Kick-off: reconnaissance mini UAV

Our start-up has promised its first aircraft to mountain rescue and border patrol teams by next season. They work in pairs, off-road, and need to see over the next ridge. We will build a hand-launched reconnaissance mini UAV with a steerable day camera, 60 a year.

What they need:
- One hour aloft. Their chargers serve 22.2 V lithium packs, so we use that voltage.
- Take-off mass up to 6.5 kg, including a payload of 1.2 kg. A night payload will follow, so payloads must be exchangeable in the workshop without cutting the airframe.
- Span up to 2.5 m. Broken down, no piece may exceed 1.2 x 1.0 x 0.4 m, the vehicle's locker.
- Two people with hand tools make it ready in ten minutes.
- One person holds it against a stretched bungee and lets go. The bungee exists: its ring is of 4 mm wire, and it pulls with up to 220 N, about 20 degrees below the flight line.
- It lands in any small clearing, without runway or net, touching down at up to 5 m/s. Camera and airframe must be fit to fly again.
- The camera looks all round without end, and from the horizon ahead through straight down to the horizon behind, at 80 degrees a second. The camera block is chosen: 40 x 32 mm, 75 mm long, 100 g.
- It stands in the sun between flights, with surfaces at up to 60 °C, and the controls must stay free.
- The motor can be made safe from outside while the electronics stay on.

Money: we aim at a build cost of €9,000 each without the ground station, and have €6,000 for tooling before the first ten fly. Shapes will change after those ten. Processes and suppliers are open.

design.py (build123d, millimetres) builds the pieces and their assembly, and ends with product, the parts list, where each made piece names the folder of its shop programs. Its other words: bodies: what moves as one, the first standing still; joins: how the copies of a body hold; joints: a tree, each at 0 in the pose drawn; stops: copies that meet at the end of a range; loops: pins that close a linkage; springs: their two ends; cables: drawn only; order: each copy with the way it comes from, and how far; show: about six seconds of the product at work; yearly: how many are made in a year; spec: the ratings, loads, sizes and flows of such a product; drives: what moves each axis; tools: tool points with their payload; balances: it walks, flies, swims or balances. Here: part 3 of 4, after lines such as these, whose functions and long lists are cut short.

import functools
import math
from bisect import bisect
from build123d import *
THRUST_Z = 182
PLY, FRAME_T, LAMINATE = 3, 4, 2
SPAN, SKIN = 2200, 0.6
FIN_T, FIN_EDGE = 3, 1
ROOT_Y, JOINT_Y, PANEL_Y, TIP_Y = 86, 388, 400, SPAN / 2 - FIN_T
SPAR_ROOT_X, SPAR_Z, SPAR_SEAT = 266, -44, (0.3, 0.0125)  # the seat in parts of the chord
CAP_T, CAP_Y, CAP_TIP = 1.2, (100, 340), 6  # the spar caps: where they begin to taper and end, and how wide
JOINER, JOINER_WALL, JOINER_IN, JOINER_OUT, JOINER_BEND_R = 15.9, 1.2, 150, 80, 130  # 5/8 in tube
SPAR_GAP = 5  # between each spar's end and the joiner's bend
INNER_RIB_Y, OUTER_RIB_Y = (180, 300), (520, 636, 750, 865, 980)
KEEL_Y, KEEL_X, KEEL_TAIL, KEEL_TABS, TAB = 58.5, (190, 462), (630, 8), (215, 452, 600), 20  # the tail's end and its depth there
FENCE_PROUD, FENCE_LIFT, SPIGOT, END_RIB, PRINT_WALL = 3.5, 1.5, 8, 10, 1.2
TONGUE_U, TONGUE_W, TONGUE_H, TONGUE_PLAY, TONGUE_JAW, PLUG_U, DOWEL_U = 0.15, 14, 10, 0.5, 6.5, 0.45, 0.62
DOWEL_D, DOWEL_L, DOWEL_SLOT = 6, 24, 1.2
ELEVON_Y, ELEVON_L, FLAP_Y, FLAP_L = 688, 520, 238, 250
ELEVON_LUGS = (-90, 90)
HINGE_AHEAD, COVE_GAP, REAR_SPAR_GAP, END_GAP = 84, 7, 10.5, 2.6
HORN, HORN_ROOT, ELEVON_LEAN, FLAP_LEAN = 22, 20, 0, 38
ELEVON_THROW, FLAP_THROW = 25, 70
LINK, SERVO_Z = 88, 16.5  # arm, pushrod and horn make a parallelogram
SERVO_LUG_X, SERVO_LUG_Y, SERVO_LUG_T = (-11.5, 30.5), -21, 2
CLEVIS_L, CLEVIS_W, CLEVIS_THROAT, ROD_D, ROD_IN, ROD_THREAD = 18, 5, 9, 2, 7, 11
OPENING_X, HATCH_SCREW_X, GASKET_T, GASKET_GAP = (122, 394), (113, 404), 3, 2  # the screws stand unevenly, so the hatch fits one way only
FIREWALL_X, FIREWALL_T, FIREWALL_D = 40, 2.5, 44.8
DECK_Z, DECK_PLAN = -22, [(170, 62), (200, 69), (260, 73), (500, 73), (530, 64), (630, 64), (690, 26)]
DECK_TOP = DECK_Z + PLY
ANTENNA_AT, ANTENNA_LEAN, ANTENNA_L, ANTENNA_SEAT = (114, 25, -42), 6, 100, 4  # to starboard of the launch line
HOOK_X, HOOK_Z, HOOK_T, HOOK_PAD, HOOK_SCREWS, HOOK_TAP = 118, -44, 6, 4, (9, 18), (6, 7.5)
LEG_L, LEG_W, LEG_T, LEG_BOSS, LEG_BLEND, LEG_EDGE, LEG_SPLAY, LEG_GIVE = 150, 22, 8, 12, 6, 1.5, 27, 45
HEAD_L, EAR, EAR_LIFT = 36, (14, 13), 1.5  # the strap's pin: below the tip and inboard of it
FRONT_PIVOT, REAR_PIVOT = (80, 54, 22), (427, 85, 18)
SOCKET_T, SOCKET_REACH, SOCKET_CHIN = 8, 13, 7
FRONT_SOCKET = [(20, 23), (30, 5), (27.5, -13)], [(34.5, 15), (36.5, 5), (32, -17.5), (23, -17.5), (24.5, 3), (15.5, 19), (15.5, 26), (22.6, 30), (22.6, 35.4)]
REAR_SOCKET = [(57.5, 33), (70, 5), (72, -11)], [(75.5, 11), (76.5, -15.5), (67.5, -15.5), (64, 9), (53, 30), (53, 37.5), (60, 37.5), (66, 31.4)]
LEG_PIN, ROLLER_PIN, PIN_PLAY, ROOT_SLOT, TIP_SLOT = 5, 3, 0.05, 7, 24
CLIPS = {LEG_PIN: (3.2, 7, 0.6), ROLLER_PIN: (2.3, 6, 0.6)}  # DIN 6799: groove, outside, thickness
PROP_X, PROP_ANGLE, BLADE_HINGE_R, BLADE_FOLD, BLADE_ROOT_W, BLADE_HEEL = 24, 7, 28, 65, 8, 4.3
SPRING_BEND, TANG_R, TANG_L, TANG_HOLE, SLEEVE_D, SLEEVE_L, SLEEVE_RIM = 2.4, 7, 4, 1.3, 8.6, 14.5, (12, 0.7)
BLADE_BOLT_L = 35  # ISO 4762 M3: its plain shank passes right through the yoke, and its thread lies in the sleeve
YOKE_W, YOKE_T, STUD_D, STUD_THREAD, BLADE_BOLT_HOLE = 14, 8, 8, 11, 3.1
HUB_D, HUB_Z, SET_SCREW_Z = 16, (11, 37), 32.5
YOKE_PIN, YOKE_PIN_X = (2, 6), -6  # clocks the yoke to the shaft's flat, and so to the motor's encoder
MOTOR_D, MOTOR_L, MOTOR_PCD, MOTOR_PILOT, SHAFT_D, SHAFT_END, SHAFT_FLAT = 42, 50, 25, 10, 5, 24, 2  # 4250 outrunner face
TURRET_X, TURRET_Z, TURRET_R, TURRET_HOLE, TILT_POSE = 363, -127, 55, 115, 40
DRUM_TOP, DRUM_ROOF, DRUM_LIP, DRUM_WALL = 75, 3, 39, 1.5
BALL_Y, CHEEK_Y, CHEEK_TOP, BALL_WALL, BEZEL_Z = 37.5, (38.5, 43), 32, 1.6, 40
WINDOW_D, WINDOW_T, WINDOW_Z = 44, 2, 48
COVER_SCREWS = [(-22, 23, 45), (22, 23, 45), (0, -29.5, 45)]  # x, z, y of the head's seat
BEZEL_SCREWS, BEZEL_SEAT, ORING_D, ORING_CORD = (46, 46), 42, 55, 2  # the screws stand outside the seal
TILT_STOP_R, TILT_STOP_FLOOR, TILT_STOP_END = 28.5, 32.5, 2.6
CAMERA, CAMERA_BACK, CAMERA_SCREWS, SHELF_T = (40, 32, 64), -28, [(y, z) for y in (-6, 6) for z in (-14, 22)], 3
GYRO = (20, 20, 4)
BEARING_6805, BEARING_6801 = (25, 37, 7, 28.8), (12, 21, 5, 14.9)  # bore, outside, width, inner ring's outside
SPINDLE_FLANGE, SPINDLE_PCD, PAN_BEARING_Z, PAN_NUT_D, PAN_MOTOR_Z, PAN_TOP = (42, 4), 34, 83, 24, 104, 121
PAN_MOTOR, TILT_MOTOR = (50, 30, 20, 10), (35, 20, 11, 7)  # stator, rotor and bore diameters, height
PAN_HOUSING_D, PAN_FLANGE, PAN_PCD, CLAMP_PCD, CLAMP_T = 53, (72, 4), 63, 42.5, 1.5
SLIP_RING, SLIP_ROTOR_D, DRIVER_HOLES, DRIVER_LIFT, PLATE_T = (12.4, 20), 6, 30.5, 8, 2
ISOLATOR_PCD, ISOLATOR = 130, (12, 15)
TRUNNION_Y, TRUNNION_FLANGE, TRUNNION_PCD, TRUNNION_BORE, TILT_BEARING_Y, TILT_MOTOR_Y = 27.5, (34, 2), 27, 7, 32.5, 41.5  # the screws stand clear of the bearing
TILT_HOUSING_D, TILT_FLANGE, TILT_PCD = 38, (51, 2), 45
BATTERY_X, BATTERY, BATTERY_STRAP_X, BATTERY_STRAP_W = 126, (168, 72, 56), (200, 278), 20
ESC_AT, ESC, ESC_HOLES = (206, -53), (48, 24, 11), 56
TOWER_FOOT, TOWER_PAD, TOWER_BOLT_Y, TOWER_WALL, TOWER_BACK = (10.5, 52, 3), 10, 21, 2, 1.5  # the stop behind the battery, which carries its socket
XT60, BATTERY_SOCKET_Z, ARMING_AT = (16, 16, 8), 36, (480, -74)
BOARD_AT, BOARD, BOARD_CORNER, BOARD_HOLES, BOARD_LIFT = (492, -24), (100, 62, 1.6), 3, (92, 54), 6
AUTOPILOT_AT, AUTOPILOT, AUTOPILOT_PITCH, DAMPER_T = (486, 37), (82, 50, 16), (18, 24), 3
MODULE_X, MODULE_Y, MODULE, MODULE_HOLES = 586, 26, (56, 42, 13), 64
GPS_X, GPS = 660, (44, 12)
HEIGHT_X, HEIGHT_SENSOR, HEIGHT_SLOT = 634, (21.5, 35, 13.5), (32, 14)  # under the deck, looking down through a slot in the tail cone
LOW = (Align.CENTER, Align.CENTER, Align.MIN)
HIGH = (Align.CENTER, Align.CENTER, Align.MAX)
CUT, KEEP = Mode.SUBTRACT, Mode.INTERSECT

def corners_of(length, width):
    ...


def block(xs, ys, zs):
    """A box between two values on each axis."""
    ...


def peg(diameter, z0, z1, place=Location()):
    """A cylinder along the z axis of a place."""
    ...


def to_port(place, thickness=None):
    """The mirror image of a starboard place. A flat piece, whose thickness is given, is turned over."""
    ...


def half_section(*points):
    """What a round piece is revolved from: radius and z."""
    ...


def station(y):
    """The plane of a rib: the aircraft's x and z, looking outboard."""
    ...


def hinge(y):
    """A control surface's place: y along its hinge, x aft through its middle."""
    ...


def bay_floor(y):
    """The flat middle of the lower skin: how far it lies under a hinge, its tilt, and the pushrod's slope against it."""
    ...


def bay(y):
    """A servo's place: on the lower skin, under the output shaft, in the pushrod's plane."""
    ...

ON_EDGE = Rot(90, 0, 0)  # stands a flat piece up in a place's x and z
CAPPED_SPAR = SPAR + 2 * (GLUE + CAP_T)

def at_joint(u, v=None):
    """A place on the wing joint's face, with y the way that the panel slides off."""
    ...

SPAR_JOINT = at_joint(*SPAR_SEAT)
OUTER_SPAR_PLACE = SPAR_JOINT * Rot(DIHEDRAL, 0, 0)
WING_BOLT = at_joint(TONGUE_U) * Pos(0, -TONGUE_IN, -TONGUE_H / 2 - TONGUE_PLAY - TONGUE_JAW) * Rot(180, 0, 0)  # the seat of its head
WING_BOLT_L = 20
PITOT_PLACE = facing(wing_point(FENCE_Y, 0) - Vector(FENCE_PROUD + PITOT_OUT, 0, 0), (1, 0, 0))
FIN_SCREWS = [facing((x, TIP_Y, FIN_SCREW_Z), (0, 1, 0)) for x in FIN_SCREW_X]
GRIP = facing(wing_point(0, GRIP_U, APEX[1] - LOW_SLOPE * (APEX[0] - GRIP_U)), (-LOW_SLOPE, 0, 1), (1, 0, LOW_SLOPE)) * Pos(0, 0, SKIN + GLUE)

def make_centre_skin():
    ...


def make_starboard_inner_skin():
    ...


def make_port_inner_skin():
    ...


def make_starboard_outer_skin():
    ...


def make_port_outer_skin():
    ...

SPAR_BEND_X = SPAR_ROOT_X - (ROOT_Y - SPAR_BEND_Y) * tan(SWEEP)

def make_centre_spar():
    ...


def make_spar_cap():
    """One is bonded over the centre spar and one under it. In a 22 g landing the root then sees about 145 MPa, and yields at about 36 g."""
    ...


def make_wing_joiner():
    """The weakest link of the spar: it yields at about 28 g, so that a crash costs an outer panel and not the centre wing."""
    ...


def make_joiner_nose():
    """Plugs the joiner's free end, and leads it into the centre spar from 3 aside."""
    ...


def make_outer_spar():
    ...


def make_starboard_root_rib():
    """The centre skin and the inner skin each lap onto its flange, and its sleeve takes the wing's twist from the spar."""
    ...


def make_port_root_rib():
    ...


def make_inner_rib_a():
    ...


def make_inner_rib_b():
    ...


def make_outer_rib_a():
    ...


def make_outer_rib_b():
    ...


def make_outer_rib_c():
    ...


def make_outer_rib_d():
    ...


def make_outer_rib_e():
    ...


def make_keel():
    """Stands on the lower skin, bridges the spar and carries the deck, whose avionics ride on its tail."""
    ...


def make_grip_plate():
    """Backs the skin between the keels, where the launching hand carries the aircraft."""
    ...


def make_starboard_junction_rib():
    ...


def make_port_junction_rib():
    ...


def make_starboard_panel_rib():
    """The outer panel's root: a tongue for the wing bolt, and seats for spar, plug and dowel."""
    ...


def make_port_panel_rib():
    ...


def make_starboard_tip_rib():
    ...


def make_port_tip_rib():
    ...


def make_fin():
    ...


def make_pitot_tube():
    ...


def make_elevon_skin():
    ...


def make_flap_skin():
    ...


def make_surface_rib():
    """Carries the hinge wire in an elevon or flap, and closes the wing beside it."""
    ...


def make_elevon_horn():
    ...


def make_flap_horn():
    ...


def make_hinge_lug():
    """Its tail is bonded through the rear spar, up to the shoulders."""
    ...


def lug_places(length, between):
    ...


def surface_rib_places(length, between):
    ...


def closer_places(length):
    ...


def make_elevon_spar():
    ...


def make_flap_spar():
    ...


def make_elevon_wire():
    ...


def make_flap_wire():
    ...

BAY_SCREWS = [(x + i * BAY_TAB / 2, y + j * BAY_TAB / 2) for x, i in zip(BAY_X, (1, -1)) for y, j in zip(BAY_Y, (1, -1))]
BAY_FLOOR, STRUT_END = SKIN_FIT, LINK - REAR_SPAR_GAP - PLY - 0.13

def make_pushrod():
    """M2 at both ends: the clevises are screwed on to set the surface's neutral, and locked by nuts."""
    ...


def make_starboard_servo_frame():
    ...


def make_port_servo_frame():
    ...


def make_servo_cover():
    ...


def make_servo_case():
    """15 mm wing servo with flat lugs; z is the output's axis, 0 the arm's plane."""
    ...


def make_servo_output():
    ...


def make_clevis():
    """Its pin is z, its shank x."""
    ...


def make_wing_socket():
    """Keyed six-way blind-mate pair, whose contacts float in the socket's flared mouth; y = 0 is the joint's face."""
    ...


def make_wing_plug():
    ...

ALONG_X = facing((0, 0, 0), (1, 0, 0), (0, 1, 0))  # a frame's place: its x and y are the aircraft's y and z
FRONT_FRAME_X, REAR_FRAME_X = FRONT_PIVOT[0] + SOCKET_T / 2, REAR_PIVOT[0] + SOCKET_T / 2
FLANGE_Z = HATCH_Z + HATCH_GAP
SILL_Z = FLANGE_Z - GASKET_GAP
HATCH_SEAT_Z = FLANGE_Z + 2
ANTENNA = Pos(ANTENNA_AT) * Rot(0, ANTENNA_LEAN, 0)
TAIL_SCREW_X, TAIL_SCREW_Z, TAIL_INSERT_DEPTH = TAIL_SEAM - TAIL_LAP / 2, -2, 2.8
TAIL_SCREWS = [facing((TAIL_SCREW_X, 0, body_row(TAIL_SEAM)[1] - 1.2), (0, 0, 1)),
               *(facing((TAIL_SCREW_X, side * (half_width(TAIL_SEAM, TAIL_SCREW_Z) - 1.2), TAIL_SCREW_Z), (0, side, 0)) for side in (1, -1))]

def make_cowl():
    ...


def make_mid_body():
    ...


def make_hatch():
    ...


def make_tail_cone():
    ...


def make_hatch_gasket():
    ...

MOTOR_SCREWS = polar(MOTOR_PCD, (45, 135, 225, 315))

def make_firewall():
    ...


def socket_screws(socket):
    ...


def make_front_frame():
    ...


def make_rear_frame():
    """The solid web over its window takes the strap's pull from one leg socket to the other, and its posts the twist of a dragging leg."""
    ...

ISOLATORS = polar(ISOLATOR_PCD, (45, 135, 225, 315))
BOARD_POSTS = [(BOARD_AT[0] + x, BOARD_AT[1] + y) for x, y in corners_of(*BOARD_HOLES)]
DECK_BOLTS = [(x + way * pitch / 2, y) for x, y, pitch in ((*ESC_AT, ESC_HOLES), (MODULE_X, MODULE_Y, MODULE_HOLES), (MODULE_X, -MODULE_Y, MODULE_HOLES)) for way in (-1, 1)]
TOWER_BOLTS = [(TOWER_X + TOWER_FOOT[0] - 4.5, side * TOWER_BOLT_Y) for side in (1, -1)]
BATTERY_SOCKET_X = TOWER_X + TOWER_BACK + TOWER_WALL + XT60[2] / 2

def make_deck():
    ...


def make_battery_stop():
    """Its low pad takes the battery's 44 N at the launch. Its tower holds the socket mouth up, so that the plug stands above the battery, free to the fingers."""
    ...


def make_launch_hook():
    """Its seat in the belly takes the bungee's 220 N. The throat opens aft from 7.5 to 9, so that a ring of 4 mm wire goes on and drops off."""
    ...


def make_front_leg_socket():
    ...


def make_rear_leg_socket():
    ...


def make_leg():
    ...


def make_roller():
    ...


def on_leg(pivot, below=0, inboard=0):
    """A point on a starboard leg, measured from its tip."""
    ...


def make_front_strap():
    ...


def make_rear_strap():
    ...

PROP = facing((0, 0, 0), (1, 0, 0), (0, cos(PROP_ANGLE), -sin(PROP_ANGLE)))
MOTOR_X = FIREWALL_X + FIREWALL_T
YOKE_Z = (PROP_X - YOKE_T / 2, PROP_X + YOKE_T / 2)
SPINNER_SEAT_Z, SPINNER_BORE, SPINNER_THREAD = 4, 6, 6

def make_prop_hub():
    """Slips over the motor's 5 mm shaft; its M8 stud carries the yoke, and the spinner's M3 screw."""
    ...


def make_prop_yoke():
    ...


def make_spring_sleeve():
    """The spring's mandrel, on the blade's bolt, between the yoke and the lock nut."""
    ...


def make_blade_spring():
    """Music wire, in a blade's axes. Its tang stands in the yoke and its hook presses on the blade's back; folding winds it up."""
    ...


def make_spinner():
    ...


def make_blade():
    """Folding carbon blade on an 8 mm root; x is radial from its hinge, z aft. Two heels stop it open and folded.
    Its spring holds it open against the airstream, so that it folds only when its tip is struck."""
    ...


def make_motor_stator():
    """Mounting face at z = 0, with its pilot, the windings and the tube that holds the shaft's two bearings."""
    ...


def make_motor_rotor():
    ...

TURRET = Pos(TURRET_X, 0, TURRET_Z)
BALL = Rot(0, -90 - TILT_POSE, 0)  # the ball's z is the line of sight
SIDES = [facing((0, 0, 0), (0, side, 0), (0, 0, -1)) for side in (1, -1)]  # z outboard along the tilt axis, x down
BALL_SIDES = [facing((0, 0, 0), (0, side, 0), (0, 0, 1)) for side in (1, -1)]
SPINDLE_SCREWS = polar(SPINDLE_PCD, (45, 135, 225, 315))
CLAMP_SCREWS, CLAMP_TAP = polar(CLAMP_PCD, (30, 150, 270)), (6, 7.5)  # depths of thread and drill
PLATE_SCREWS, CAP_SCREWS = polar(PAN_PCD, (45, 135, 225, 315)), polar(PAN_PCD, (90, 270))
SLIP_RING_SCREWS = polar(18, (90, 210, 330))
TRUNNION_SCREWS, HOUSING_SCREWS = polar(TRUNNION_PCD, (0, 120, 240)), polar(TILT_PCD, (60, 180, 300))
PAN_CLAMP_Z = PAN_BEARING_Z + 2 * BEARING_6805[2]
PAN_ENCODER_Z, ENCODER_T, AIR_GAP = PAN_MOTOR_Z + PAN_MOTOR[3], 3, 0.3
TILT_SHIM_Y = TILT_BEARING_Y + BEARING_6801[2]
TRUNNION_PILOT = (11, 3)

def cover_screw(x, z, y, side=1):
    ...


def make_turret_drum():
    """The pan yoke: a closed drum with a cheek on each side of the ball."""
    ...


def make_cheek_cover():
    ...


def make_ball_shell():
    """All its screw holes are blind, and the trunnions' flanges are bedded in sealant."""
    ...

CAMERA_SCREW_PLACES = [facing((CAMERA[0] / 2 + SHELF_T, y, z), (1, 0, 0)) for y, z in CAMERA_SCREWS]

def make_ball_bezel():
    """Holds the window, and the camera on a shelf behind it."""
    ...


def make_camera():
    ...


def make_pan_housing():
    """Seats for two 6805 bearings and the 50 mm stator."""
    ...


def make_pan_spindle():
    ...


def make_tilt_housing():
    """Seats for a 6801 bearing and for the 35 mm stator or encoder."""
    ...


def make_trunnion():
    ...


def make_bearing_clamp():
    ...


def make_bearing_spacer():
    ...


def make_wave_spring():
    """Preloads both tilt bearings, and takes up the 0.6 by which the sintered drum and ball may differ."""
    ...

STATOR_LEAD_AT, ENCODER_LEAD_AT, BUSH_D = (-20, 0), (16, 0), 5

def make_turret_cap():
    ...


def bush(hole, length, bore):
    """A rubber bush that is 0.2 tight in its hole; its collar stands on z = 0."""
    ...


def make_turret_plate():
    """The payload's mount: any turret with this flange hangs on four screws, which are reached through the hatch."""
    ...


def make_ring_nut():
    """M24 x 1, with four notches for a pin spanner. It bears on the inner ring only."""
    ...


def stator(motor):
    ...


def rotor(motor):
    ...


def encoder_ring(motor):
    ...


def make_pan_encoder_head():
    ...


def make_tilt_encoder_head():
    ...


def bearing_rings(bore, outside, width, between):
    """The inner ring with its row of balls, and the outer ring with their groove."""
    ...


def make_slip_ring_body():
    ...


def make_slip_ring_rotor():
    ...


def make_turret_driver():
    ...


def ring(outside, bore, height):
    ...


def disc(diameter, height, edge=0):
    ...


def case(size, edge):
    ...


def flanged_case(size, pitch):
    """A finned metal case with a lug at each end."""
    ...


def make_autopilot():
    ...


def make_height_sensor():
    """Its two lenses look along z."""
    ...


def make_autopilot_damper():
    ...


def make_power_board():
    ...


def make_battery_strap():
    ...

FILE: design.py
def xt60_nose(play):
    """The keyed outline of an XT60 pair, in y and z."""
    y, z = XT60[1] / 2 - 1 + play, XT60[2] / 2 - 1 + play
    return Face(Wire.make_polygon([(0, a, XT60[2] / 2 + b) for a, b in ((-y, -z), (y - 2, -z), (y, 2 - z), (y, z - 2), (y - 2, z), (-y, z))]))


def make_power_socket():
    with BuildPart() as part:
        Box(*XT60, align=(Align.MIN, Align.CENTER, Align.MIN))
        extrude(xt60_nose(0), 7.2, dir=(1, 0, 0), mode=CUT)
    return part.part


def power_plug(grip):
    with BuildPart() as part:
        Box(grip, *XT60[1:], align=(Align.MAX, Align.CENTER, Align.MIN))
        extrude(xt60_nose(0.02), 7, dir=(1, 0, 0))
    return part.part


def make_antenna_socket():
    """SMA bulkhead socket, 1/4-36."""
    with BuildPart() as part:
        with BuildSketch(Plane.XY.offset(ANTENNA_SEAT)):
            RegularPolygon(4, 6, major_radius=False)
        extrude(amount=2.5)
        add([peg(6.35, -8, ANTENNA_SEAT), peg(4.5, ANTENNA_SEAT, ANTENNA_SEAT + 7)])
    return part.part


def make_antenna():
    with BuildPart() as part:
        revolve(half_section((0, -8.5), (3.175, -8.5), (3.175, -2.5), (4.5, -2.5), (4.5, -16), (3.5, -18), (3.5, -40), (2, -48), (2, 12 - ANTENNA_L),
                             (2.75, 9 - ANTENNA_L), (2.75, -ANTENNA_L), (1.5, -ANTENNA_L - 2), (0, -ANTENNA_L - 2)), Axis.Z)
    return part.part


def make_isolator():
    with BuildPart() as part:
        Cylinder(ISOLATOR[0] / 2, ISOLATOR[1], align=LOW)
        add([peg(3, 0, 6), peg(3, ISOLATOR[1] - 6, ISOLATOR[1])], mode=CUT)
    return part.part


def make_o_ring():
    with BuildPart() as part:
        Torus((ORING_D + ORING_CORD) / 2, ORING_CORD / 2)
    return part.part


def hexagon(thread, flats, height, stud=0):
    """A nut or a spacer, which may end in a stud."""
    with BuildPart() as part:
        with BuildSketch():
            RegularPolygon(flats / 2, 6, major_radius=False)
        extrude(amount=height)
        add(peg(thread, 2 if stud else 0, height), mode=CUT)
        if stud:
            add(peg(thread, -stud, 0))
    return part.part


def lock_nut(thread, flats, height, overall):
    with BuildPart() as part:
        add(hexagon(thread, flats, height))
        add(ring(flats - 0.4, thread, overall))
    return part.part


def screw(thread, length, head_d, head_h, domed=False):
    """A socket screw; the face under its head is z = 0."""
    crown = [(head_d / 2, head_h / 4), (head_d * 0.4, head_h * 0.7), (head_d * 0.28, head_h)] if domed else [(head_d / 2, head_h * 0.9), (head_d * 0.46, head_h)]
    with BuildPart() as part:
        revolve(half_section((0, -length), (thread * 0.38, -length), (thread / 2, thread * 0.12 - length), (thread / 2, 0), (head_d / 2, 0), *crown, (0, head_h)), Axis.Z)
        with BuildSketch(Plane.XY.offset(head_h)):
            RegularPolygon(thread * (0.32 if domed else 0.4), 6, major_radius=False)
        extrude(amount=-head_h * 0.55, mode=CUT)
    return part.part


def tapping_screw(thread, length):
    """A pan head screw for plastics, with a cross recess."""
    with BuildPart() as part:
        revolve(half_section((0, -length), (0.2, -length), (thread / 2, 0.8 * thread - length), (thread / 2, 0), (0.95 * thread, 0),
                             (0.95 * thread, 0.48 * thread), (0.64 * thread, 0.83 * thread), (0, 0.83 * thread)), Axis.Z)
        with Locations(Pos(0, 0, 0.83 * thread), Pos(0, 0, 0.83 * thread) * Rot(0, 0, 90)):
            Box(thread, thread / 4, thread, mode=CUT)
    return part.part


def dowel(diameter, length):
    with BuildPart() as part:
        Cylinder(diameter / 2, length, align=LOW)
        chamfer(part.edges().filter_by(GeomType.CIRCLE), diameter / 10)
    return part.part


def clevis_pin(diameter, grip):
    """Hardened, with a groove for its E-clip; the face under its head is z = 0."""
    radius, (groove, _, clip) = (diameter - PIN_PLAY) / 2, CLIPS[diameter]
    end = -grip - clip - 1.3
    with BuildPart() as part:
        revolve(half_section((0, end), (radius - 0.3, end), (radius, end + 0.3), (radius, 0), (0.8 * diameter, 0), (0.8 * diameter, 1.2), (0, 1.2)), Axis.Z)
        add(ring(diameter, groove, clip + 0.05).moved(Pos(0, 0, -grip - clip - 0.05)), mode=CUT)
    return part.part


def e_clip(groove, outside, thickness):
    with BuildPart() as part:
        add(ring(outside, groove, thickness))
        add(block((0, outside), (-0.425 * groove, 0.425 * groove), (0, thickness)), mode=CUT)
    return part.part


def insert(thread, length):
    with BuildPart() as part:
        Cylinder((thread + 1) / 2, length, align=HIGH)
        Cylinder(thread / 2, length, align=HIGH, mode=CUT)
    return part.part


def set_screw(thread, length):
    with BuildPart() as part:
        Cylinder(thread / 2, length, align=HIGH)
        chamfer(part.edges().sort_by(Axis.Z)[0], 0.12 * thread)
        with BuildSketch():
            RegularPolygon(thread / 4, 6, major_radius=False)
        extrude(amount=-0.65 * thread, mode=CUT)
    return part.part


# ======================================================================== Where everything stands

AIR = Pos(0, 0, THRUST_Z)
OVER = Rot(180, 0, 0)
PAN, EYE, NOSE = AIR * TURRET, AIR * TURRET * BALL, AIR * PROP
FRAMES, DECK = AIR * ALONG_X, AIR * Pos(0, 0, DECK_TOP)
CHEEKS, HUBS = [PAN * side for side in SIDES], [EYE * side for side in BALL_SIDES]
PIVOTS, SOCKETS, PIN_GRIP = (FRONT_PIVOT, REAR_PIVOT), (FRONT_SOCKET, REAR_SOCKET), LEG_W + 0.1
# Span station, length, lugs between the ends, lean of arm and horn, range
SURFACES = [(ELEVON_Y, ELEVON_L, ELEVON_LUGS, ELEVON_LEAN, [-ELEVON_THROW, ELEVON_THROW]), (FLAP_Y, FLAP_L, (), FLAP_LEAN, [0, FLAP_THROW])]


def pairs(*places, thickness=None):
    """Each starboard place, followed by its port twin."""
    return [AIR * twin for place in places for twin in (place, to_port(place, thickness))]


def upright(y, thickness=PLY):
    """The pair of places of a flat piece that stands fore and aft, its middle at y."""
    return pairs(station(y + thickness / 2).location, thickness=thickness)


def on_hinge(y, offsets):
    return pairs(*(hinge(y) * Pos(0, offset + LAMINATE / 2) * ON_EDGE for offset in offsets), thickness=LAMINATE)


def behind_cove(y):
    return pairs(hinge(y) * Pos(-REAR_SPAR_GAP - PLY, 0) * ALONG_X, thickness=PLY)


def spread(place, points, z=0, turn=Location()):
    return [place * Pos(x, y, z) * turn for x, y in points]


BAYS = [bay(y) for y, *_ in SURFACES]
SERVOS = [place * Pos(0, 0, SERVO_Z) * Rot(-90, 0, 0) for place in BAYS]
ARMS = [place * Rot(0, 0, 90 - surface[3]) for place, surface in zip(SERVOS, SURFACES)]
RODS = [place * Pos(HORN, 0) * Rot(0, 0, surface[3] - 90 + bay_floor(surface[0])[2]) for place, surface in zip(ARMS, SURFACES)]
CLEVISES = [place * end for place in RODS for end in (Location(), Pos(LINK, 0) * Rot(0, 0, 180))]
LEGS = [ALONG_X * Pos(y, z, x) * Rot(0, 0, 90 - LEG_SPLAY) for x, y, z in PIVOTS]
ROOTS = [FRAMES * Pos(side * y, z, x) * Rot(0, 0, 90 + side * 90) for x, y, z in PIVOTS for side in (1, -1)]  # z aft, x inboard
TIPS, EARS = ([FRAMES * Pos(side * p.Y, p.Z, p.X) * Rot(0, 0, -90) for p in (on_leg(pivot, *at) for pivot in PIVOTS) for side in (1, -1)] for at in ((0, 0), EAR))
STRAPS = [FRAMES * Pos(0, on_leg(pivot, *EAR).Z, pivot[0]) for pivot in PIVOTS]
BLADES = [NOSE * Rot(0, 0, angle) * Pos(BLADE_HINGE_R, 0, PROP_X) for angle in (0, 180)]
BLADE_BOLTS = [place * Rot(-90, 0, 0) * Pos(0, 0, YOKE_W / 2) for place in BLADES]
BATTERY_SOCKET, ARMING_SOCKET = AIR * Pos(BATTERY_SOCKET_X - XT60[2] / 2, 0, BATTERY_SOCKET_Z) * Rot(0, 90, 0), DECK * Pos(ARMING_AT) * Rot(0, 0, 90)
BOARD_PLACE = DECK * Pos(*BOARD_AT, BOARD_LIFT)
CAP_TOP, PLATE_TOP = PAN_TOP + PLATE_T, PAN_TOP + 2 * PLATE_T
TRUNNION_MOUTH = Pos(0, 0, TRUNNION_Y - TRUNNION_PILOT[1]) * OVER
DRIVER_POSTS = corners_of(DRIVER_HOLES, DRIVER_HOLES)

if __name__ == "__main__":
    button_m3 = {length: screw(3, length, 5.7, 1.65, domed=True) for length in (5, 6, 8, 10)}
    nut_m2, clamp_screw, cable_bush = hexagon(2, 4, 1.6), screw(2.5, 6, 4.7, 1.4, domed=True), bush(BUSH_D, PLATE_T, 1.6)
    tapping, nut_m3, insert_m3, insert_m4 = tapping_screw(2.2, 6.5), hexagon(3, 5.5, 2.4), insert(3, 4), insert(4, 6)
    pan_inner, pan_outer = bearing_rings(*BEARING_6805)
    tilt_inner, tilt_outer = bearing_rings(*BEARING_6801)
    centre_spar, joiner, outer_spar, keel, fin = make_centre_spar(), make_wing_joiner(), make_outer_spar(), make_keel(), make_fin()
    spar_cap, joiner_nose, inner_a, inner_b = make_spar_cap(), make_joiner_nose(), make_inner_rib_a(), make_inner_rib_b()
    outer_a, outer_b, outer_c, outer_d, outer_e = make_outer_rib_a(), make_outer_rib_b(), make_outer_rib_c(), make_outer_rib_d(), make_outer_rib_e()
    elevon_skin, elevon_horn, elevon_wire, elevon_spar = make_elevon_skin(), make_elevon_horn(), make_elevon_wire(), make_elevon_spar()
    flap_skin, flap_horn, flap_wire, flap_spar = make_flap_skin(), make_flap_horn(), make_flap_wire(), make_flap_spar()
    surface_rib, lug, pushrod, clevis, grooved_pin = make_surface_rib(), make_hinge_lug(), make_pushrod(), make_clevis(), dowel(2, 6)
    servo_case, servo_output, servo_cover = make_servo_case(), make_servo_output(), make_servo_cover()
    wing_socket, wing_plug, wing_dowel = make_wing_socket(), make_wing_plug(), dowel(DOWEL_D, DOWEL_L)
    wing_bolt, fin_screw = screw(4, WING_BOLT_L, 7, 4), screw(4, 10, 7.6, 2.2, domed=True)
    leg, front_socket, rear_socket, roller = make_leg(), make_front_leg_socket(), make_rear_leg_socket(), make_roller()
    leg_pin, leg_clip, roller_pin, roller_clip = clevis_pin(LEG_PIN, PIN_GRIP), e_clip(*CLIPS[LEG_PIN]), clevis_pin(ROLLER_PIN, PIN_GRIP), e_clip(*CLIPS[ROLLER_PIN])
    blade, blade_bolt, blade_nut = make_blade(), screw(3, BLADE_BOLT_L, 5.5, 3), lock_nut(3, 5.5, 2.4, 4)
    blade_spring, spring_sleeve = make_blade_spring(), make_spring_sleeve()
    battery_strap, power_socket, isolator = make_battery_strap(), make_power_socket(), make_isolator()
    board_post, driver_post = hexagon(3, 5.5, BOARD_LIFT, stud=6), hexagon(2, 4, DRIVER_LIFT, stud=3)
    tilt_housing, trunnion, cheek_cover = make_tilt_housing(), make_trunnion(), make_cheek_cover()
    socket_m2 = {length: screw(2, length, 3.8, 2) for length in (4, 6)}

    assembly = Compound(children=[
        AIR * Pos(SPAR_BEND_X, 0, SPAR_Z) * centre_spar,  # Centre spar-1
        *[AIR * Pos(SPAR_BEND_X, 0, SPAR_Z + z) * spar_cap for z in (CAPPED_SPAR / 2 - CAP_T, -CAPPED_SPAR / 2)],  # Spar cap
        AIR * make_centre_skin(),  # Centre skin-1
        AIR * make_starboard_inner_skin(),  # Starboard inner skin-1
        AIR * make_port_inner_skin(),  # Port inner skin-1
        AIR * make_starboard_outer_skin(),  # Starboard outer skin-1
        AIR * make_port_outer_skin(),  # Port outer skin-1
        AIR * make_starboard_junction_rib(),  # Starboard junction rib-1
        AIR * make_port_junction_rib(),  # Port junction rib-1
        AIR * make_starboard_panel_rib(),  # Starboard panel rib-1
        AIR * make_port_panel_rib(),  # Port panel rib-1
        AIR * make_starboard_tip_rib(),  # Starboard tip rib-1
        AIR * make_port_tip_rib(),  # Port tip rib-1
        *[place * keel for place in upright(KEEL_Y + PLY / 2)],  # Keel
        AIR * GRIP * make_grip_plate(),  # Grip plate-1
        AIR * make_starboard_root_rib(),  # Starboard root rib-1
        AIR * make_port_root_rib(),  # Port root rib-1
        *[place * inner_a for place in upright(INNER_RIB_Y[0])],  # Inner rib A

        *[place * inner_b for place in upright(INNER_RIB_Y[1])],  # Inner rib B
        *[place * outer_a for place in upright(OUTER_RIB_Y[0])],  # Outer rib A
        *[place * outer_b for place in upright(OUTER_RIB_Y[1])],  # Outer rib B
        *[place * outer_c for place in upright(OUTER_RIB_Y[2])],  # Outer rib C
        *[place * outer_d for place in upright(OUTER_RIB_Y[3])],  # Outer rib D
        *[place * outer_e for place in upright(OUTER_RIB_Y[4])],  # Outer rib E
        *[place * outer_spar for place in pairs(OUTER_SPAR_PLACE * Pos(0, SPAR_GAP), thickness=0)],  # Outer spar
        *[place * joiner for place in pairs(SPAR_JOINT * Rot(0, -90, 0), thickness=0)],  # Wing joiner
        *[place * joiner_nose for place in pairs(SPAR_JOINT * Pos(0, -JOINER_IN) * ON_EDGE)],  # Joiner nose
        *[place * wing_dowel for place in pairs(at_joint(DOWEL_U) * Pos(0, END_RIB) * ON_EDGE)],  # Wing dowel
        *[place * wing_socket for place in pairs(at_joint(PLUG_U), thickness=0)],  # Wing socket
        *[place * wing_plug for place in pairs(at_joint(PLUG_U), thickness=0)],  # Wing plug
        *[place * insert_m4 for place in pairs(WING_BOLT)],  # Wing insert
        *[place * wing_bolt for place in pairs(WING_BOLT)],  # Wing bolt
        *[place * fin for place in upright(TIP_Y + FIN_T / 2, FIN_T)],  # Fin
        *[place * insert_m4 for place in pairs(*FIN_SCREWS)],  # Fin insert
        *[place * Pos(0, 0, FIN_T) * fin_screw for place in pairs(*FIN_SCREWS)],  # Fin screw
        AIR * PITOT_PLACE * make_pitot_tube(),  # Pitot tube-1
        *[place * elevon_skin for place in pairs(hinge(ELEVON_Y))],  # Elevon skin
        *[place * elevon_horn for place in on_hinge(ELEVON_Y, [0])],  # Elevon horn
        *[place * elevon_wire for place in pairs(hinge(ELEVON_Y) * ON_EDGE)],  # Elevon wire
        *[place * elevon_spar for place in behind_cove(ELEVON_Y)],  # Elevon spar
        *[place * flap_skin for place in pairs(hinge(FLAP_Y))],  # Flap skin
        *[place * flap_horn for place in on_hinge(FLAP_Y, [0])],  # Flap horn
        *[place * flap_wire for place in pairs(hinge(FLAP_Y) * ON_EDGE)],  # Flap wire
        *[place * flap_spar for place in behind_cove(FLAP_Y)],  # Flap spar
        *[place * surface_rib for y, length, lugs, *_ in SURFACES for place in on_hinge(y, surface_rib_places(length, lugs) + closer_places(length))],  # Surface rib
        *[place * lug for y, length, lugs, *_ in SURFACES for place in on_hinge(y, lug_places(length, lugs))],  # Hinge lug
        *[place * make_starboard_servo_frame() for place in pairs(*BAYS)[::2]],  # Starboard servo frame
        *[place * make_port_servo_frame() for place in pairs(*BAYS)[1::2]],  # Port servo frame
        *[place * servo_case for place in pairs(*SERVOS)],  # Servo case
        *[place * servo_output for place in pairs(*ARMS)],  # Servo output
        *[place * tapping for floor in BAYS for place in pairs(*spread(floor, [(x, SERVO_LUG_Y) for x in SERVO_LUG_X], SERVO_Z - SERVO_LUG_T / 2, OVER))],  # Servo screw
        *[place * servo_cover for place in pairs(*(floor * Pos(0, 0, BAY_FLOOR - SKIN) for floor in BAYS), thickness=SKIN)],  # Servo cover
        *[place * tapping for floor in BAYS for place in pairs(*spread(floor, BAY_SCREWS, BAY_FLOOR - SKIN, OVER))],  # Servo cover screw
        *[place * Pos(LINK / 2, 0) * Rot(0, 90, 0) * pushrod for place in pairs(*RODS)],  # Pushrod
        *[place * clevis for place in pairs(*CLEVISES)],  # Clevis
        *[place * Pos(CLEVIS_L, 0) * Rot(0, 90, 0) * nut_m2 for place in pairs(*CLEVISES)],  # Clevis nut
        *[place * Pos(0, 0, -3) * grooved_pin for place in pairs(*CLEVISES)],  # Clevis pin

        AIR * make_mid_body(),  # Mid body-1
        AIR * make_cowl(),  # Cowl-1
        AIR * make_tail_cone(),  # Tail cone-1
        AIR * make_hatch(),  # Hatch-1
        AIR * Pos(0, 0, SILL_Z) * make_hatch_gasket(),  # Hatch gasket-1
        *[AIR * Pos(x, 0, FLANGE_Z) * insert_m3 for x in HATCH_SCREW_X],  # Hatch insert
        *[AIR * Pos(x, 0, HATCH_SEAT_Z) * button_m3[6] for x in HATCH_SCREW_X],  # Hatch screw
        *[AIR * place * Pos(0, 0, -TAIL_INSERT_DEPTH) * insert_m3 for place in TAIL_SCREWS],  # Tail insert
        *[AIR * place * button_m3[8] for place in TAIL_SCREWS],  # Tail screw
        FRAMES * Pos(0, 0, FIREWALL_X) * make_firewall(),  # Firewall-1
        FRAMES * Pos(0, 0, FRONT_FRAME_X) * make_front_frame(),  # Front frame-1
        FRAMES * Pos(0, 0, REAR_FRAME_X) * make_rear_frame(),  # Rear frame-1
        AIR * Pos(0, 0, DECK_Z) * make_deck(),  # Deck-1
        AIR * Pos(HOOK_X, HOOK_T / 2, HOOK_Z) * ON_EDGE * make_launch_hook(),  # Launch hook-1
        *[AIR * Pos(HOOK_X + x, 0, HOOK_Z + HOOK_PAD) * button_m3[8] for x in HOOK_SCREWS],  # Hook screw
        AIR * ANTENNA * make_antenna_socket(),  # Antenna socket-1
        AIR * ANTENNA * OVER * hexagon(6.35, 8, 2),  # Antenna nut-1
        AIR * ANTENNA * make_antenna(),  # Antenna-1

        *[place * front_socket for place in pairs(ALONG_X * Pos(0, 0, FRONT_FRAME_X - SOCKET_T), thickness=SOCKET_T)],  # Front leg socket
        *[place * rear_socket for place in pairs(ALONG_X * Pos(0, 0, REAR_FRAME_X - SOCKET_T), thickness=SOCKET_T)],  # Rear leg socket
        *[place * button_m3[10] for x, socket in zip((FRONT_FRAME_X, REAR_FRAME_X), SOCKETS) for place in spread(FRAMES, socket_screws(socket), x + FRAME_T)],  # Socket screw
        *[place * leg for place in pairs(*LEGS, thickness=0)],  # Leg
        *[place * OVER * Pos(0, 0, LEG_W / 2) * leg_pin for place in ROOTS + EARS],  # Leg pin
        *[place * Pos(0, 0, PIN_GRIP - LEG_W / 2) * leg_clip for place in ROOTS + EARS],  # Leg clip
        *[place * roller for place in TIPS],  # Roller
        *[place * OVER * Pos(0, 0, LEG_W / 2) * roller_pin for place in TIPS],  # Roller pin
        *[place * Pos(0, 0, PIN_GRIP - LEG_W / 2) * roller_clip for place in TIPS],  # Roller clip
        STRAPS[0] * make_front_strap(),  # Front strap-1
        STRAPS[1] * make_rear_strap(),  # Rear strap-1

        FRAMES * Pos(0, 0, MOTOR_X) * make_motor_stator(),  # Motor stator-1
        NOSE * Pos(0, 0, MOTOR_X) * make_motor_rotor(),  # Motor rotor-1
        *[place * button_m3[8] for place in spread(FRAMES, MOTOR_SCREWS, FIREWALL_X, OVER)],  # Motor screw
        NOSE * make_prop_hub(),  # Prop hub-1
        NOSE * Pos(SHAFT_FLAT + 5, 0, SET_SCREW_Z) * Rot(0, 90, 0) * set_screw(3, 5),  # Hub screw-1
        NOSE * Pos(0, 0, PROP_X) * make_prop_yoke(),  # Prop yoke-1
        NOSE * Pos(YOKE_PIN_X, 0, YOKE_Z[1] - YOKE_PIN[1] / 2) * grooved_pin,  # Yoke pin-1
        NOSE * Pos(0, 0, YOKE_Z[0]) * OVER * hexagon(STUD_D, 13, 4),  # Prop nut-1
        NOSE * make_spinner(),  # Spinner-1
        NOSE * Pos(0, 0, SPINNER_SEAT_Z) * OVER * screw(3, 12, 5.5, 3),  # Spinner screw-1
        *[place * blade for place in BLADES],  # Blade
        *[place * blade_spring for place in BLADES],  # Blade spring
        *[place * spring_sleeve for place in BLADE_BOLTS],  # Spring sleeve
        *[place * Pos(0, 0, -YOKE_W) * OVER * blade_bolt for place in BLADE_BOLTS],  # Blade bolt
        *[place * Pos(0, 0, SLEEVE_L) * blade_nut for place in BLADE_BOLTS],  # Blade nut

        DECK * Pos(BATTERY_X + BATTERY[0] / 2, 0) * case(BATTERY, 2),  # Battery-1
        *[AIR * Pos(x, 0, DECK_Z) * battery_strap for x in BATTERY_STRAP_X],  # Battery strap
        AIR * make_battery_stop(),  # Battery stop-1
        *[place * button_m3[10] for place in spread(DECK, TOWER_BOLTS, TOWER_FOOT[2])],  # Stop bolt
        *[place * power_socket for place in (BATTERY_SOCKET, ARMING_SOCKET)],  # Power socket
        BATTERY_SOCKET * power_plug(XT60[0]),  # Battery plug-1
        ARMING_SOCKET * power_plug(XT60[0] + 2),  # Arming plug-1
        DECK * Pos(ESC_AT) * flanged_case(ESC, ESC_HOLES),  # Motor controller-1
        DECK * Pos(MODULE_X, MODULE_Y) * flanged_case(MODULE, MODULE_HOLES),  # Radio-1
        DECK * Pos(MODULE_X, -MODULE_Y) * flanged_case(MODULE, MODULE_HOLES),  # Video encoder-1
        *[place * button_m3[8] for place in spread(DECK, DECK_BOLTS, 2)],  # Deck bolt
        *[place * nut_m3 for place in spread(DECK, DECK_BOLTS + BOARD_POSTS + TOWER_BOLTS, -PLY, OVER)],  # Deck nut
        BOARD_PLACE * make_power_board(),  # Power board-1
        *[place * board_post for place in spread(DECK, BOARD_POSTS)],  # Board post
        *[place * button_m3[5] for place in spread(DECK, BOARD_POSTS, BOARD_LIFT + BOARD[2])],  # Board screw
        DECK * Pos(AUTOPILOT_AT) * make_autopilot_damper(),  # Autopilot damper-1
        DECK * Pos(*AUTOPILOT_AT, DAMPER_T) * make_autopilot(),  # Autopilot-1
        DECK * Pos(GPS_X, 0) * disc(*GPS, edge=4),  # Positioning receiver-1
        AIR * Pos(HEIGHT_X, 0, DECK_Z) * OVER * make_height_sensor(),  # Height sensor-1

        *[place * isolator for place in spread(PAN, ISOLATORS, CAP_TOP - ISOLATOR[1])],  # Isolator
        *[place * button_m3[8] for place in spread(PAN, ISOLATORS, DECK_Z - TURRET_Z, OVER)],  # Isolator foot screw
        *[place * button_m3[6] for place in spread(PAN, ISOLATORS, PLATE_TOP)],  # Isolator head screw
        PAN * Pos(0, 0, CAP_TOP) * make_turret_plate(),  # Turret plate-1
        *[place * button_m3[8] for place in spread(PAN, PLATE_SCREWS, PLATE_TOP)],  # Turret screw
        PAN * make_pan_housing(),  # Pan housing-1
        *[PAN * Pos(0, 0, PAN_BEARING_Z + k * BEARING_6805[2]) * pan_outer for k in (0, 1)],  # Pan bearing outer
        *[PAN * Pos(0, 0, PAN_BEARING_Z + k * BEARING_6805[2]) * pan_inner for k in (0, 1)],  # Pan bearing inner
        PAN * Pos(0, 0, PAN_CLAMP_Z) * make_bearing_clamp(),  # Bearing clamp-1
        *[place * clamp_screw for place in spread(PAN, CLAMP_SCREWS, PAN_CLAMP_Z + CLAMP_T)],  # Clamp screw
        PAN * make_pan_spindle(),  # Pan spindle-1
        PAN * Pos(0, 0, PAN_CLAMP_Z) * make_ring_nut(),  # Ring nut-1
        PAN * Pos(0, 0, PAN_MOTOR_Z) * stator(PAN_MOTOR),  # Pan stator-1
        PAN * Pos(0, 0, PAN_MOTOR_Z) * rotor(PAN_MOTOR),  # Pan rotor-1
        PAN * Pos(0, 0, PAN_ENCODER_Z) * make_pan_encoder_head(),  # Pan encoder head-1
        PAN * Pos(0, 0, PAN_ENCODER_Z) * encoder_ring(PAN_MOTOR),  # Pan encoder ring-1
        PAN * Pos(0, 0, PAN_TOP) * make_turret_cap(),  # Turret cap-1
        *[place * button_m3[6] for place in spread(PAN, CAP_SCREWS, CAP_TOP)],  # Cap screw
        *[place * cable_bush for place in spread(PAN, (STATOR_LEAD_AT, ENCODER_LEAD_AT), CAP_TOP)],  # Cable bush
        PAN * Pos(0, 0, CAP_TOP) * make_slip_ring_body(),  # Slip ring body-1
        PAN * Pos(0, 0, CAP_TOP) * make_slip_ring_rotor(),  # Slip ring rotor-1
        *[place * socket_m2[4] for place in spread(PAN, SLIP_RING_SCREWS, CAP_TOP + 1.5)],  # Slip ring screw
        *[place * driver_post for place in spread(PAN, DRIVER_POSTS, CAP_TOP)],  # Driver post
        PAN * Pos(0, 0, CAP_TOP + DRIVER_LIFT) * make_turret_driver(),  # Turret driver-1
        *[place * socket_m2[6] for place in spread(PAN, DRIVER_POSTS, CAP_TOP + DRIVER_LIFT + 1.6)],  # Driver screw
        PAN * make_turret_drum(),  # Turret drum-1
        *[place * button_m3[6] for place in spread(PAN, SPINDLE_SCREWS, DRUM_TOP - DRUM_ROOF, OVER)],  # Drum screw
        *[place * tilt_housing for place in CHEEKS],  # Tilt housing
        *[place * tapping for side in CHEEKS for place in spread(side, HOUSING_SCREWS, CHEEK_Y[1] + TILT_FLANGE[1])],  # Housing screw
        *[place * Pos(0, 0, TILT_BEARING_Y) * tilt_outer for place in CHEEKS],  # Tilt bearing outer
        *[place * Pos(0, 0, TILT_BEARING_Y) * tilt_inner for place in CHEEKS],  # Tilt bearing inner
        CHEEKS[0] * Pos(0, 0, TILT_SHIM_Y) * make_bearing_spacer(),  # Bearing spacer-1
        CHEEKS[1] * Pos(0, 0, TILT_SHIM_Y) * make_wave_spring(),  # Wave spring-1
        CHEEKS[0] * Pos(0, 0, TILT_MOTOR_Y) * stator(TILT_MOTOR),  # Tilt stator-1
        CHEEKS[0] * Pos(0, 0, TILT_MOTOR_Y) * rotor(TILT_MOTOR),  # Tilt rotor-1
        CHEEKS[1] * Pos(0, 0, TILT_MOTOR_Y) * make_tilt_encoder_head(),  # Tilt encoder head-1
        CHEEKS[1] * Pos(0, 0, TILT_MOTOR_Y) * encoder_ring(TILT_MOTOR),  # Tilt encoder ring-1
        *[PAN * Rot(0, 0, angle) * cheek_cover for angle in (0, 180)],  # Cheek cover
        *[PAN * cover_screw(*seat, side) * tapping for side in (1, -1) for seat in COVER_SCREWS],  # Cheek screw
        EYE * make_ball_shell(),  # Ball shell-1
        *[place * trunnion for place in HUBS],  # Trunnion
        *[place * tapping for side in HUBS for place in spread(side, TRUNNION_SCREWS, TRUNNION_Y + TRUNNION_FLANGE[1])],  # Trunnion screw
        HUBS[0] * TRUNNION_MOUTH * bush(TRUNNION_BORE, 5, 0),  # Trunnion plug-1
        HUBS[1] * TRUNNION_MOUTH * bush(TRUNNION_BORE, 5, 2),  # Trunnion bush-1
        PAN * cover_screw(0, TILT_STOP_R, CHEEK_Y[1]) * tapping_screw(2.2, 9.5),  # Tilt stop screw-1
        EYE * Pos(0, 0, BEZEL_Z - 0.375 * ORING_CORD) * make_o_ring(),  # Bezel seal-1
        EYE * make_ball_bezel(),  # Ball bezel-1
        *[place * tapping for place in spread(EYE, corners_of(*BEZEL_SCREWS), BEZEL_SEAT)],  # Bezel screw
        EYE * Pos(0, 0, WINDOW_Z) * disc(WINDOW_D, WINDOW_T),  # Window-1
        EYE * make_camera(),  # Camera-1
        *[EYE * place * socket_m2[6] for place in CAMERA_SCREW_PLACES],  # Camera screw
        EYE * Pos(0, 0, CAMERA_BACK) * OVER * case(GYRO, 0.5),  # Rate gyro-1
    ])

# ======================================================================== The product

SIDE_NAMES = ("Starboard", "Port")
X, Y, Z = Vector(1, 0, 0), Vector(0, 1, 0), Vector(0, 0, 1)
GREY, WHITE, RED, DARK = "#9a9ca3 paint", "#f2f0ea paint", "#a81e2c paint", "#55585c paint"
PLYWOOD, PHENOLIC, ALUMINIUM, STAINLESS = "plywood", "phenolic laminate", "aluminium 6061-T6", "stainless steel 304"


def xyz(vector):
    return [round(value, 4) for value in vector]


def spot(place, *point):
    return xyz((place * Pos(*point or (0, 0, 0))).position)


def way(place, direction=Z):
    return (place * Pos(direction)).position - place.position


def copies(name, *numbers):
    return [f"{name}-{n}" for n in numbers]


def every(name, count):
    return copies(name, *range(1, count + 1))


def made(material, finish, *names):
    return {name: {"folder": name.lower().replace(" ", "_"), "material": material, "finish": finish} for name in names}


def standard(size, *names, **more):
    return {name: {"bought": size, **more} for name in names}


def unit(title, finish, material, threads=(), **grams):
    """A bought unit: each of its pieces with its mass."""
    return {name.replace("_", " "): {"bought": title, "finish": finish, "material": material, "grams": mass, **({"threads": list(threads)} if threads else {})}
            for name, mass in grams.items()}


def thread(d, pitch, start, end, male=False):
    return {"male": male, "d": d, "pitch": pitch, "from": xyz(start), "to": xyz(end)}


def tapped(d, pitch, points, z0, z1):
    return [thread(d, pitch, (x, y, z0), (x, y, z1)) for x, y in points]


SERVO = "digital wing servo 6 V 2 A, 1.2 N m, metal gears 300:1, ball-raced output, potentiometer"
MOTOR = "brushless outrunner motor 4250, 22.2 V 800 W, 400 rpm/V, with absolute magnetic encoder"
PAN_DRIVE, TILT_DRIVE = "frameless torque motor 50 x 10, 12 V 8 W", "frameless torque motor 35 x 7, 12 V 4 W"
PAN_ENCODER, TILT_ENCODER = "magnetic ring encoder, 20 bore, 14 bit, 5 V", "magnetic ring encoder, 11 bore, 14 bit, 5 V"
SLIP_RING_UNIT, WING_CONNECTOR = "capsule slip ring 12.4 mm, 18 ways of 2 A", "keyed six-way blind-mate wing connector 5 A, contacts floating 0.6"
SMA = (6.35, 0.706)

# Every machine screw in metal, the ring nut, the deck nuts and the propeller's nut are set with threadlocker.
pieces = {
    **made(PLYWOOD, WHITE, "Centre skin", *(f"{side} {part} skin" for side in SIDE_NAMES for part in ("inner", "outer"))),
    **made("ABS", WHITE, "Elevon skin", "Flap skin", "Servo cover"),
    **made("PA12", WHITE, *(f"{side} junction rib" for side in SIDE_NAMES)),
    **made("PA12", "white plastic", *(f"{side} {part}" for side in SIDE_NAMES for part in ("root rib", "panel rib", "tip rib", "servo frame")), "Joiner nose", "Battery stop"),
    **made("PA12", GREY, "Cowl", "Mid body", "Hatch", "Tail cone"),
    **made("PA12", DARK, "Turret drum", "Cheek cover", "Ball shell", "Ball bezel"),
    **made(PLYWOOD, "birch", "Keel", "Grip plate", "Inner rib A", "Inner rib B", *(f"Outer rib {k}" for k in "ABCDE"), "Elevon spar", "Flap spar", "Deck"),
    **made(PLYWOOD, RED, "Fin"),
    **made(PHENOLIC, "#d8d2b8 plastic", "Surface rib", "Hinge lug", "Elevon horn", "Flap horn", "Firewall", "Front frame"),
    **made(PHENOLIC, WHITE, "Leg"),
    **made(ALUMINIUM, "aluminium", "Centre spar", "Outer spar", "Launch hook", "Prop hub", "Prop yoke", "Spinner", "Spring sleeve",
           "Turret plate", "Turret cap", "Pan housing", "Pan spindle", "Bearing clamp", "Tilt housing", "Bearing spacer", "Trunnion"),
    **made("aluminium 7075-T6", "aluminium", "Rear frame", "Front leg socket", "Rear leg socket", "Spar cap"),
    **made("aluminium 6063-T6", "aluminium", "Wing joiner"),
    **made(STAINLESS, "stainless steel", "Elevon wire", "Flap wire", "Pushrod", "Pitot tube"),
    **made("foam", "black foam", "Hatch gasket", "Autopilot damper"),
    **made("acetal (POM)", "#dfe4e6 plastic", "Roller"),
    **made("spring steel", "steel", "Blade spring"),
    **made("FR4", "green", "Power board"),
    **standard("ISO4762 M4x20", "Wing bolt", finish="stainless steel"), **standard("ISO7380 M4x10", "Fin screw", material="PA6", finish="#a81e2c plastic"), **standard("INSERT M4x6", "Wing insert", "Fin insert"),
    **standard("ISO2338 6x24", "Wing dowel"), **standard("DIN6799 3.2", "Leg clip", flexible=True), **standard("DIN6799 2.3", "Roller clip", flexible=True),
    **standard("TAPPING 2.2x9.5", "Tilt stop screw"), **standard("ISO4032 M2", "Clevis nut"),
    **standard("TAPPING 2.2x6.5", "Servo screw", "Servo cover screw", "Housing screw", "Cheek screw", "Trunnion screw", "Bezel screw"),
    **standard("INSERT M3x4", "Hatch insert", "Tail insert"), **standard("ISO4032 M3", "Deck nut"),
    **standard("ISO7380 M3x5", "Board screw"), **standard("ISO7380 M3x6", "Hatch screw", "Isolator head screw", "Cap screw", "Drum screw"),
    **standard("ISO7380 M3x8", "Tail screw", "Motor screw", "Deck bolt", "Isolator foot screw", "Turret screw", "Hook screw"),
    **standard("ISO7380 M3x10", "Socket screw", "Stop bolt"),
    **standard("ISO7380 M2.5x6", "Clamp screw"),
    **standard("ISO4762 M2x4", "Slip ring screw"), **standard("ISO4762 M2x6", "Camera screw", "Driver screw"),
    **standard("ISO4762 M3x12", "Spinner screw"), **standard(f"ISO4762 M3x{BLADE_BOLT_L}", "Blade bolt"),
    **standard("ISO10511 M3", "Blade nut"), **standard("ISO4035 M8", "Prop nut"), **standard("ISO4026 M3x5", "Hub screw"),
    **standard("BEARING 6805", "Pan bearing inner", "Pan bearing outer"), **standard("BEARING 6801", "Tilt bearing inner", "Tilt bearing outer"),
    **standard("ORING 55x2", "Bezel seal"),
    **unit(SERVO, "black plastic", "PA6", Servo_case=30, Servo_output=2),
    **unit("clevis M2", "black plastic", "PA6-GF30", [thread(ROD_D, 0.4, (CLEVIS_L, 0, 0), (CLEVIS_L - ROD_IN - 1, 0, 0))], Clevis=0.4),
    **unit("grooved pin ISO 8740, 2 x 6", "stainless steel", "stainless steel", Clevis_pin=0.15, Yoke_pin=0.15),
    **unit("hardened clevis pin 5, grip 22, grooved for an E-clip", "steel", "hardened steel", Leg_pin=4),
    **unit("hardened clevis pin 3, grip 22, grooved for an E-clip", "steel", "hardened steel", Roller_pin=1.5),
    **unit(WING_CONNECTOR, "green plastic", "PA6", Wing_socket=3, Wing_plug=3),
    **unit(MOTOR, "dark grey paint", "aluminium", tapped(3, 0.5, MOTOR_SCREWS, 0, 6.5), Motor_stator=125),
    **unit(MOTOR, "dark grey paint", "steel", Motor_rotor=80),
    **unit("folding carbon propeller blade 15 x 8, 8 mm root", "black plastic", "carbon fibre", Blade=14),
    **unit("elastic polyurethane strap 16 x 1, 92 Shore A, with moulded eyes 192 apart when free, 1.7 N/mm", "#dfe4e6 plastic", "TPU", Front_strap=5),
    **unit("elastic polyurethane strap 16 x 4, 92 Shore A, with moulded eyes 250 apart when free, 5.1 N/mm", "#dfe4e6 plastic", "TPU", Rear_strap=22),
    **unit("lithium-ion battery 6S4P 22.2 V 10 Ah 60 A with fuse, protection board and thermistor", "blue plastic", "lithium cells", Battery=1200),
    **unit("hook-and-loop strap 20 wide", "black fabric", "fabric", Battery_strap=5),
    **unit("XT60 socket 60 A", "yellow plastic", "PA6", Power_socket=4),
    **unit("XT60 plug 60 A", "yellow plastic", "PA6", Battery_plug=4),
    **unit("XT60 arming plug 60 A with its poles bridged", "#c8362c plastic", "PA6", Arming_plug=6),
    **unit("brushless motor controller 25 V 50 A with encoder input and position hold", "black paint", "aluminium", Motor_controller=48),
    **unit("two-way data radio module 12 V 6 W", "aluminium", "aluminium", Radio=62),
    **unit("video encoder module 12 V 3 W", "aluminium", "aluminium", Video_encoder=45),
    **unit("autopilot 5 V 2.5 W with gyros, accelerometers, barometer and airspeed sensor", "black plastic", "ABS", Autopilot=60),
    **unit("satellite positioning receiver with patch antenna and compass 5 V 0.3 W", "black plastic", "ABS", Positioning_receiver=26),
    **unit("laser height sensor 0.2 to 8 m, 100 readings a second, 5 V 0.4 W", "black plastic", "ABS", Height_sensor=5),
    **unit("SMA bulkhead socket", "gold", "brass", [thread(*SMA, (0, 0, ANTENNA_SEAT), (0, 0, -8), male=True)], Antenna_socket=3),
    **unit("SMA nut 1/4-36", "gold", "brass", tapped(*SMA, [(0, 0)], 0, 2), Antenna_nut=0.4),
    **unit("SMA whip antenna 100 mm", "black rubber", "TPU", tapped(*SMA, [(0, 0)], -2.5, -8.5), Antenna=8),
    **unit("hexagon spacer M3 x 6, male and female", "brass", "brass", [thread(3, 0.5, (0, 0, 0), (0, 0, -6), male=True), *tapped(3, 0.5, [(0, 0)], BOARD_LIFT, 2)], Board_post=1.3),
    **unit("hexagon spacer M2 x 8, male and female", "brass", "brass", [thread(2, 0.4, (0, 0, 0), (0, 0, -3), male=True), *tapped(2, 0.4, [(0, 0)], DRIVER_LIFT, 2)], Driver_post=0.9),
    **unit("silicone vibration isolator 12 x 15, M3 both ends", "black rubber", "silicone", tapped(3, 0.5, [(0, 0)], 0, 6) + tapped(3, 0.5, [(0, 0)], ISOLATOR[1], ISOLATOR[1] - 6), Isolator=4),
    **unit("rubber cable bush 5 x 1.6", "black rubber", "rubber", Cable_bush=0.1),
    **unit("rubber cable bush 7 x 2", "black rubber", "rubber", Trunnion_bush=0.3),
    **unit("rubber blanking plug 7", "black rubber", "rubber", Trunnion_plug=0.3),
    **unit("slotted ring nut M24 x 1", "steel", "steel", tapped(PAN_NUT_D, 1, [(0, 0)], 0, 5), Ring_nut=7),
    **unit("wave spring for a 21 mm bearing, 20.8 x 18.4, 3 high when free, 20 N at 1.5", "stainless steel", "stainless spring steel 301", Wave_spring=0.2),
    **unit(PAN_DRIVE, "copper", "steel", Pan_stator=62, Pan_rotor=24),
    **unit(TILT_DRIVE, "copper", "steel", Tilt_stator=24, Tilt_rotor=10),
    **unit(PAN_ENCODER, "black plastic", "PA6", Pan_encoder_head=2, Pan_encoder_ring=4),
    **unit(TILT_ENCODER, "black plastic", "PA6", Tilt_encoder_head=3, Tilt_encoder_ring=2),
    **unit(SLIP_RING_UNIT, "black plastic", "PC", Slip_ring_body=7, Slip_ring_rotor=3),
    **unit("two-axis gimbal driver board 12 V, 1.5 A an axis", "green", "FR4", Turret_driver=10),
    **unit("daylight zoom camera block 10x, 12 V 3 W", "black paint", "aluminium", [thread(2, 0.4, spot(place, 0, 0, -SHELF_T), spot(place, 0, 0, -SHELF_T - 4.5)) for place in CAMERA_SCREW_PLACES], Camera=100),
    **unit("three-axis rate gyro module 5 V", "black plastic", "FR4", Rate_gyro=3),
    **unit("coated glass window 44 x 2", "#14181e glass", "glass", Window=7.6),
}
pieces["Prop hub"]["threads"] = [thread(STUD_D, 1.25, (0, 0, HUB_Z[0]), (0, 0, HUB_Z[0] + STUD_THREAD), male=True)]

bodies, joins, joints, stops, loops, drives, springs = {"airframe": []}, [], [], [], [], [], []


def join(kind, piece, *others):
    joins.extend([piece, other, kind] for other in others)


def joint(name, on, moves, place, axis, limits=None, **more):
    joints.append({"name": name, "type": "hinge", "on": on, "moves": moves, "at": spot(place), "axis": xyz(axis), **({"range": limits} if limits else {}), **more})


def drive(name, fixed, moving, rated, peak, speed):
    drives.append({"joint": name, "by": [fixed, moving], "rated": rated, "peak": peak, "speed": speed, "brake": False})


def put(names, direction=None, travel=30):
    return {"put": [names] if isinstance(names, str) else names, **({"from": xyz(direction), "travel": travel} if direction else {})}


def put_by(names, *moves):
    return {"put": [names] if isinstance(names, str) else names, "path": [xyz(move) for move in moves]}


def group(name, *steps):
    return {"group": name, "steps": list(steps)}

def control_surface(kind, side):
    """Lists one elevon or flap with its linkage. Gives its steps of assembly: those before the skin goes on, and those after."""
    y, length, lugs, lean, limits = SURFACES[kind]
    title, hand, n = ("Elevon", "Flap")[kind], SIDE_NAMES[side], 2 * kind + side + 1
    name, sign = f"{hand} {title}".lower(), (1, -1)[side]

    def numbers(each, before):
        return [2 * (k + kind * before) + side + 1 for k in range(each)]

    skin, horn_copy, pin_wire, spar = (f"{title} {part}-{side + 1}" for part in ("skin", "horn", "wire", "spar"))
    *ribs, inner_closer, outer_closer = copies("Surface rib", *numbers(len(lugs) + 4, len(ELEVON_LUGS) + 4))
    eyes = copies("Hinge lug", *numbers(len(lugs) + 2, len(ELEVON_LUGS) + 2))
    forks, pins, nuts = (copies(part, *numbers(2, 2)) for part in ("Clevis", "Clevis pin", "Clevis nut"))
    frame, wing_skin, rod = f"{hand} servo frame-{kind + 1}", f"{hand} {('outer', 'inner')[kind]} skin-1", f"Pushrod-{n}"
    servo = [f"Servo case-{n}", f"Servo output-{n}"]
    bodies.update({name: [skin, horn_copy, pin_wire, *ribs], f"{name} arm": servo[1:], f"{name} rod": [rod, *forks, *pins, *nuts]})
    join("glue", skin, horn_copy, *ribs)
    join("glue", pin_wire, horn_copy)  # the ribs slide on the wire as the skin grows
    join("glue", spar, frame, *eyes)
    join("glue", wing_skin, spar, frame, inner_closer, outer_closer)
    joins.extend([pin, fork, "press"] for pin, fork in zip(pins, forks))

    line, floor, shaft, link = (pairs(place)[side] for place in (hinge(y), BAYS[kind], SERVOS[kind], RODS[kind]))
    aft, out, down = way(line, X), way(shaft), -way(floor)
    joint(name, "airframe", name, line, out * sign, limits)
    joint(f"{name} servo", "airframe", f"{name} arm", shaft, out * sign)
    joint(f"{name} clevis", f"{name} arm", f"{name} rod", link, out * sign)
    loops.append({"between": [f"{name} rod", name], "at": spot(link, LINK, 0, 0), "axis": xyz(out)})
    drive(name, *servo, 0.8, 1.2, 400)  # 1:1 through the parallelogram; the air asks 0.51 N m at most

    half = len(ribs) // 2
    return [group(f"{name} spar", put(spar), put(frame, -aft, 15)), put(f"@{name} spar", X, 140)], [
        put_by(outer_closer, -out * 6, aft * 100), put_by(inner_closer, out * 6, aft * 100),
        group(name, put(skin), *(put(rib_copy, -out, length / 2) for rib_copy in ribs[half - 1::-1]), *(put(rib_copy, out, length / 2) for rib_copy in ribs[half:]),
              put(horn_copy, -way(line), 30), put(eyes, -aft, 20), put(pin_wire, out, length + 10)),
        put(f"@{name}", aft, 110), put(servo, down, 40), put(copies("Servo screw", *numbers(2, 2)), down, 30),
        group(f"{name} rod", put(rod), *(put(copy, way(link, X) * end, 15) for ends in (nuts, forks) for copy, end in zip(ends, (-1, 1)))),
        put(f"@{name} rod", down, 25), put_by(pins, out * 6.5, down * 25),
        put(f"Servo cover-{n}", down, 25), put(copies("Servo cover screw", *numbers(4, 4)), down, 15)]
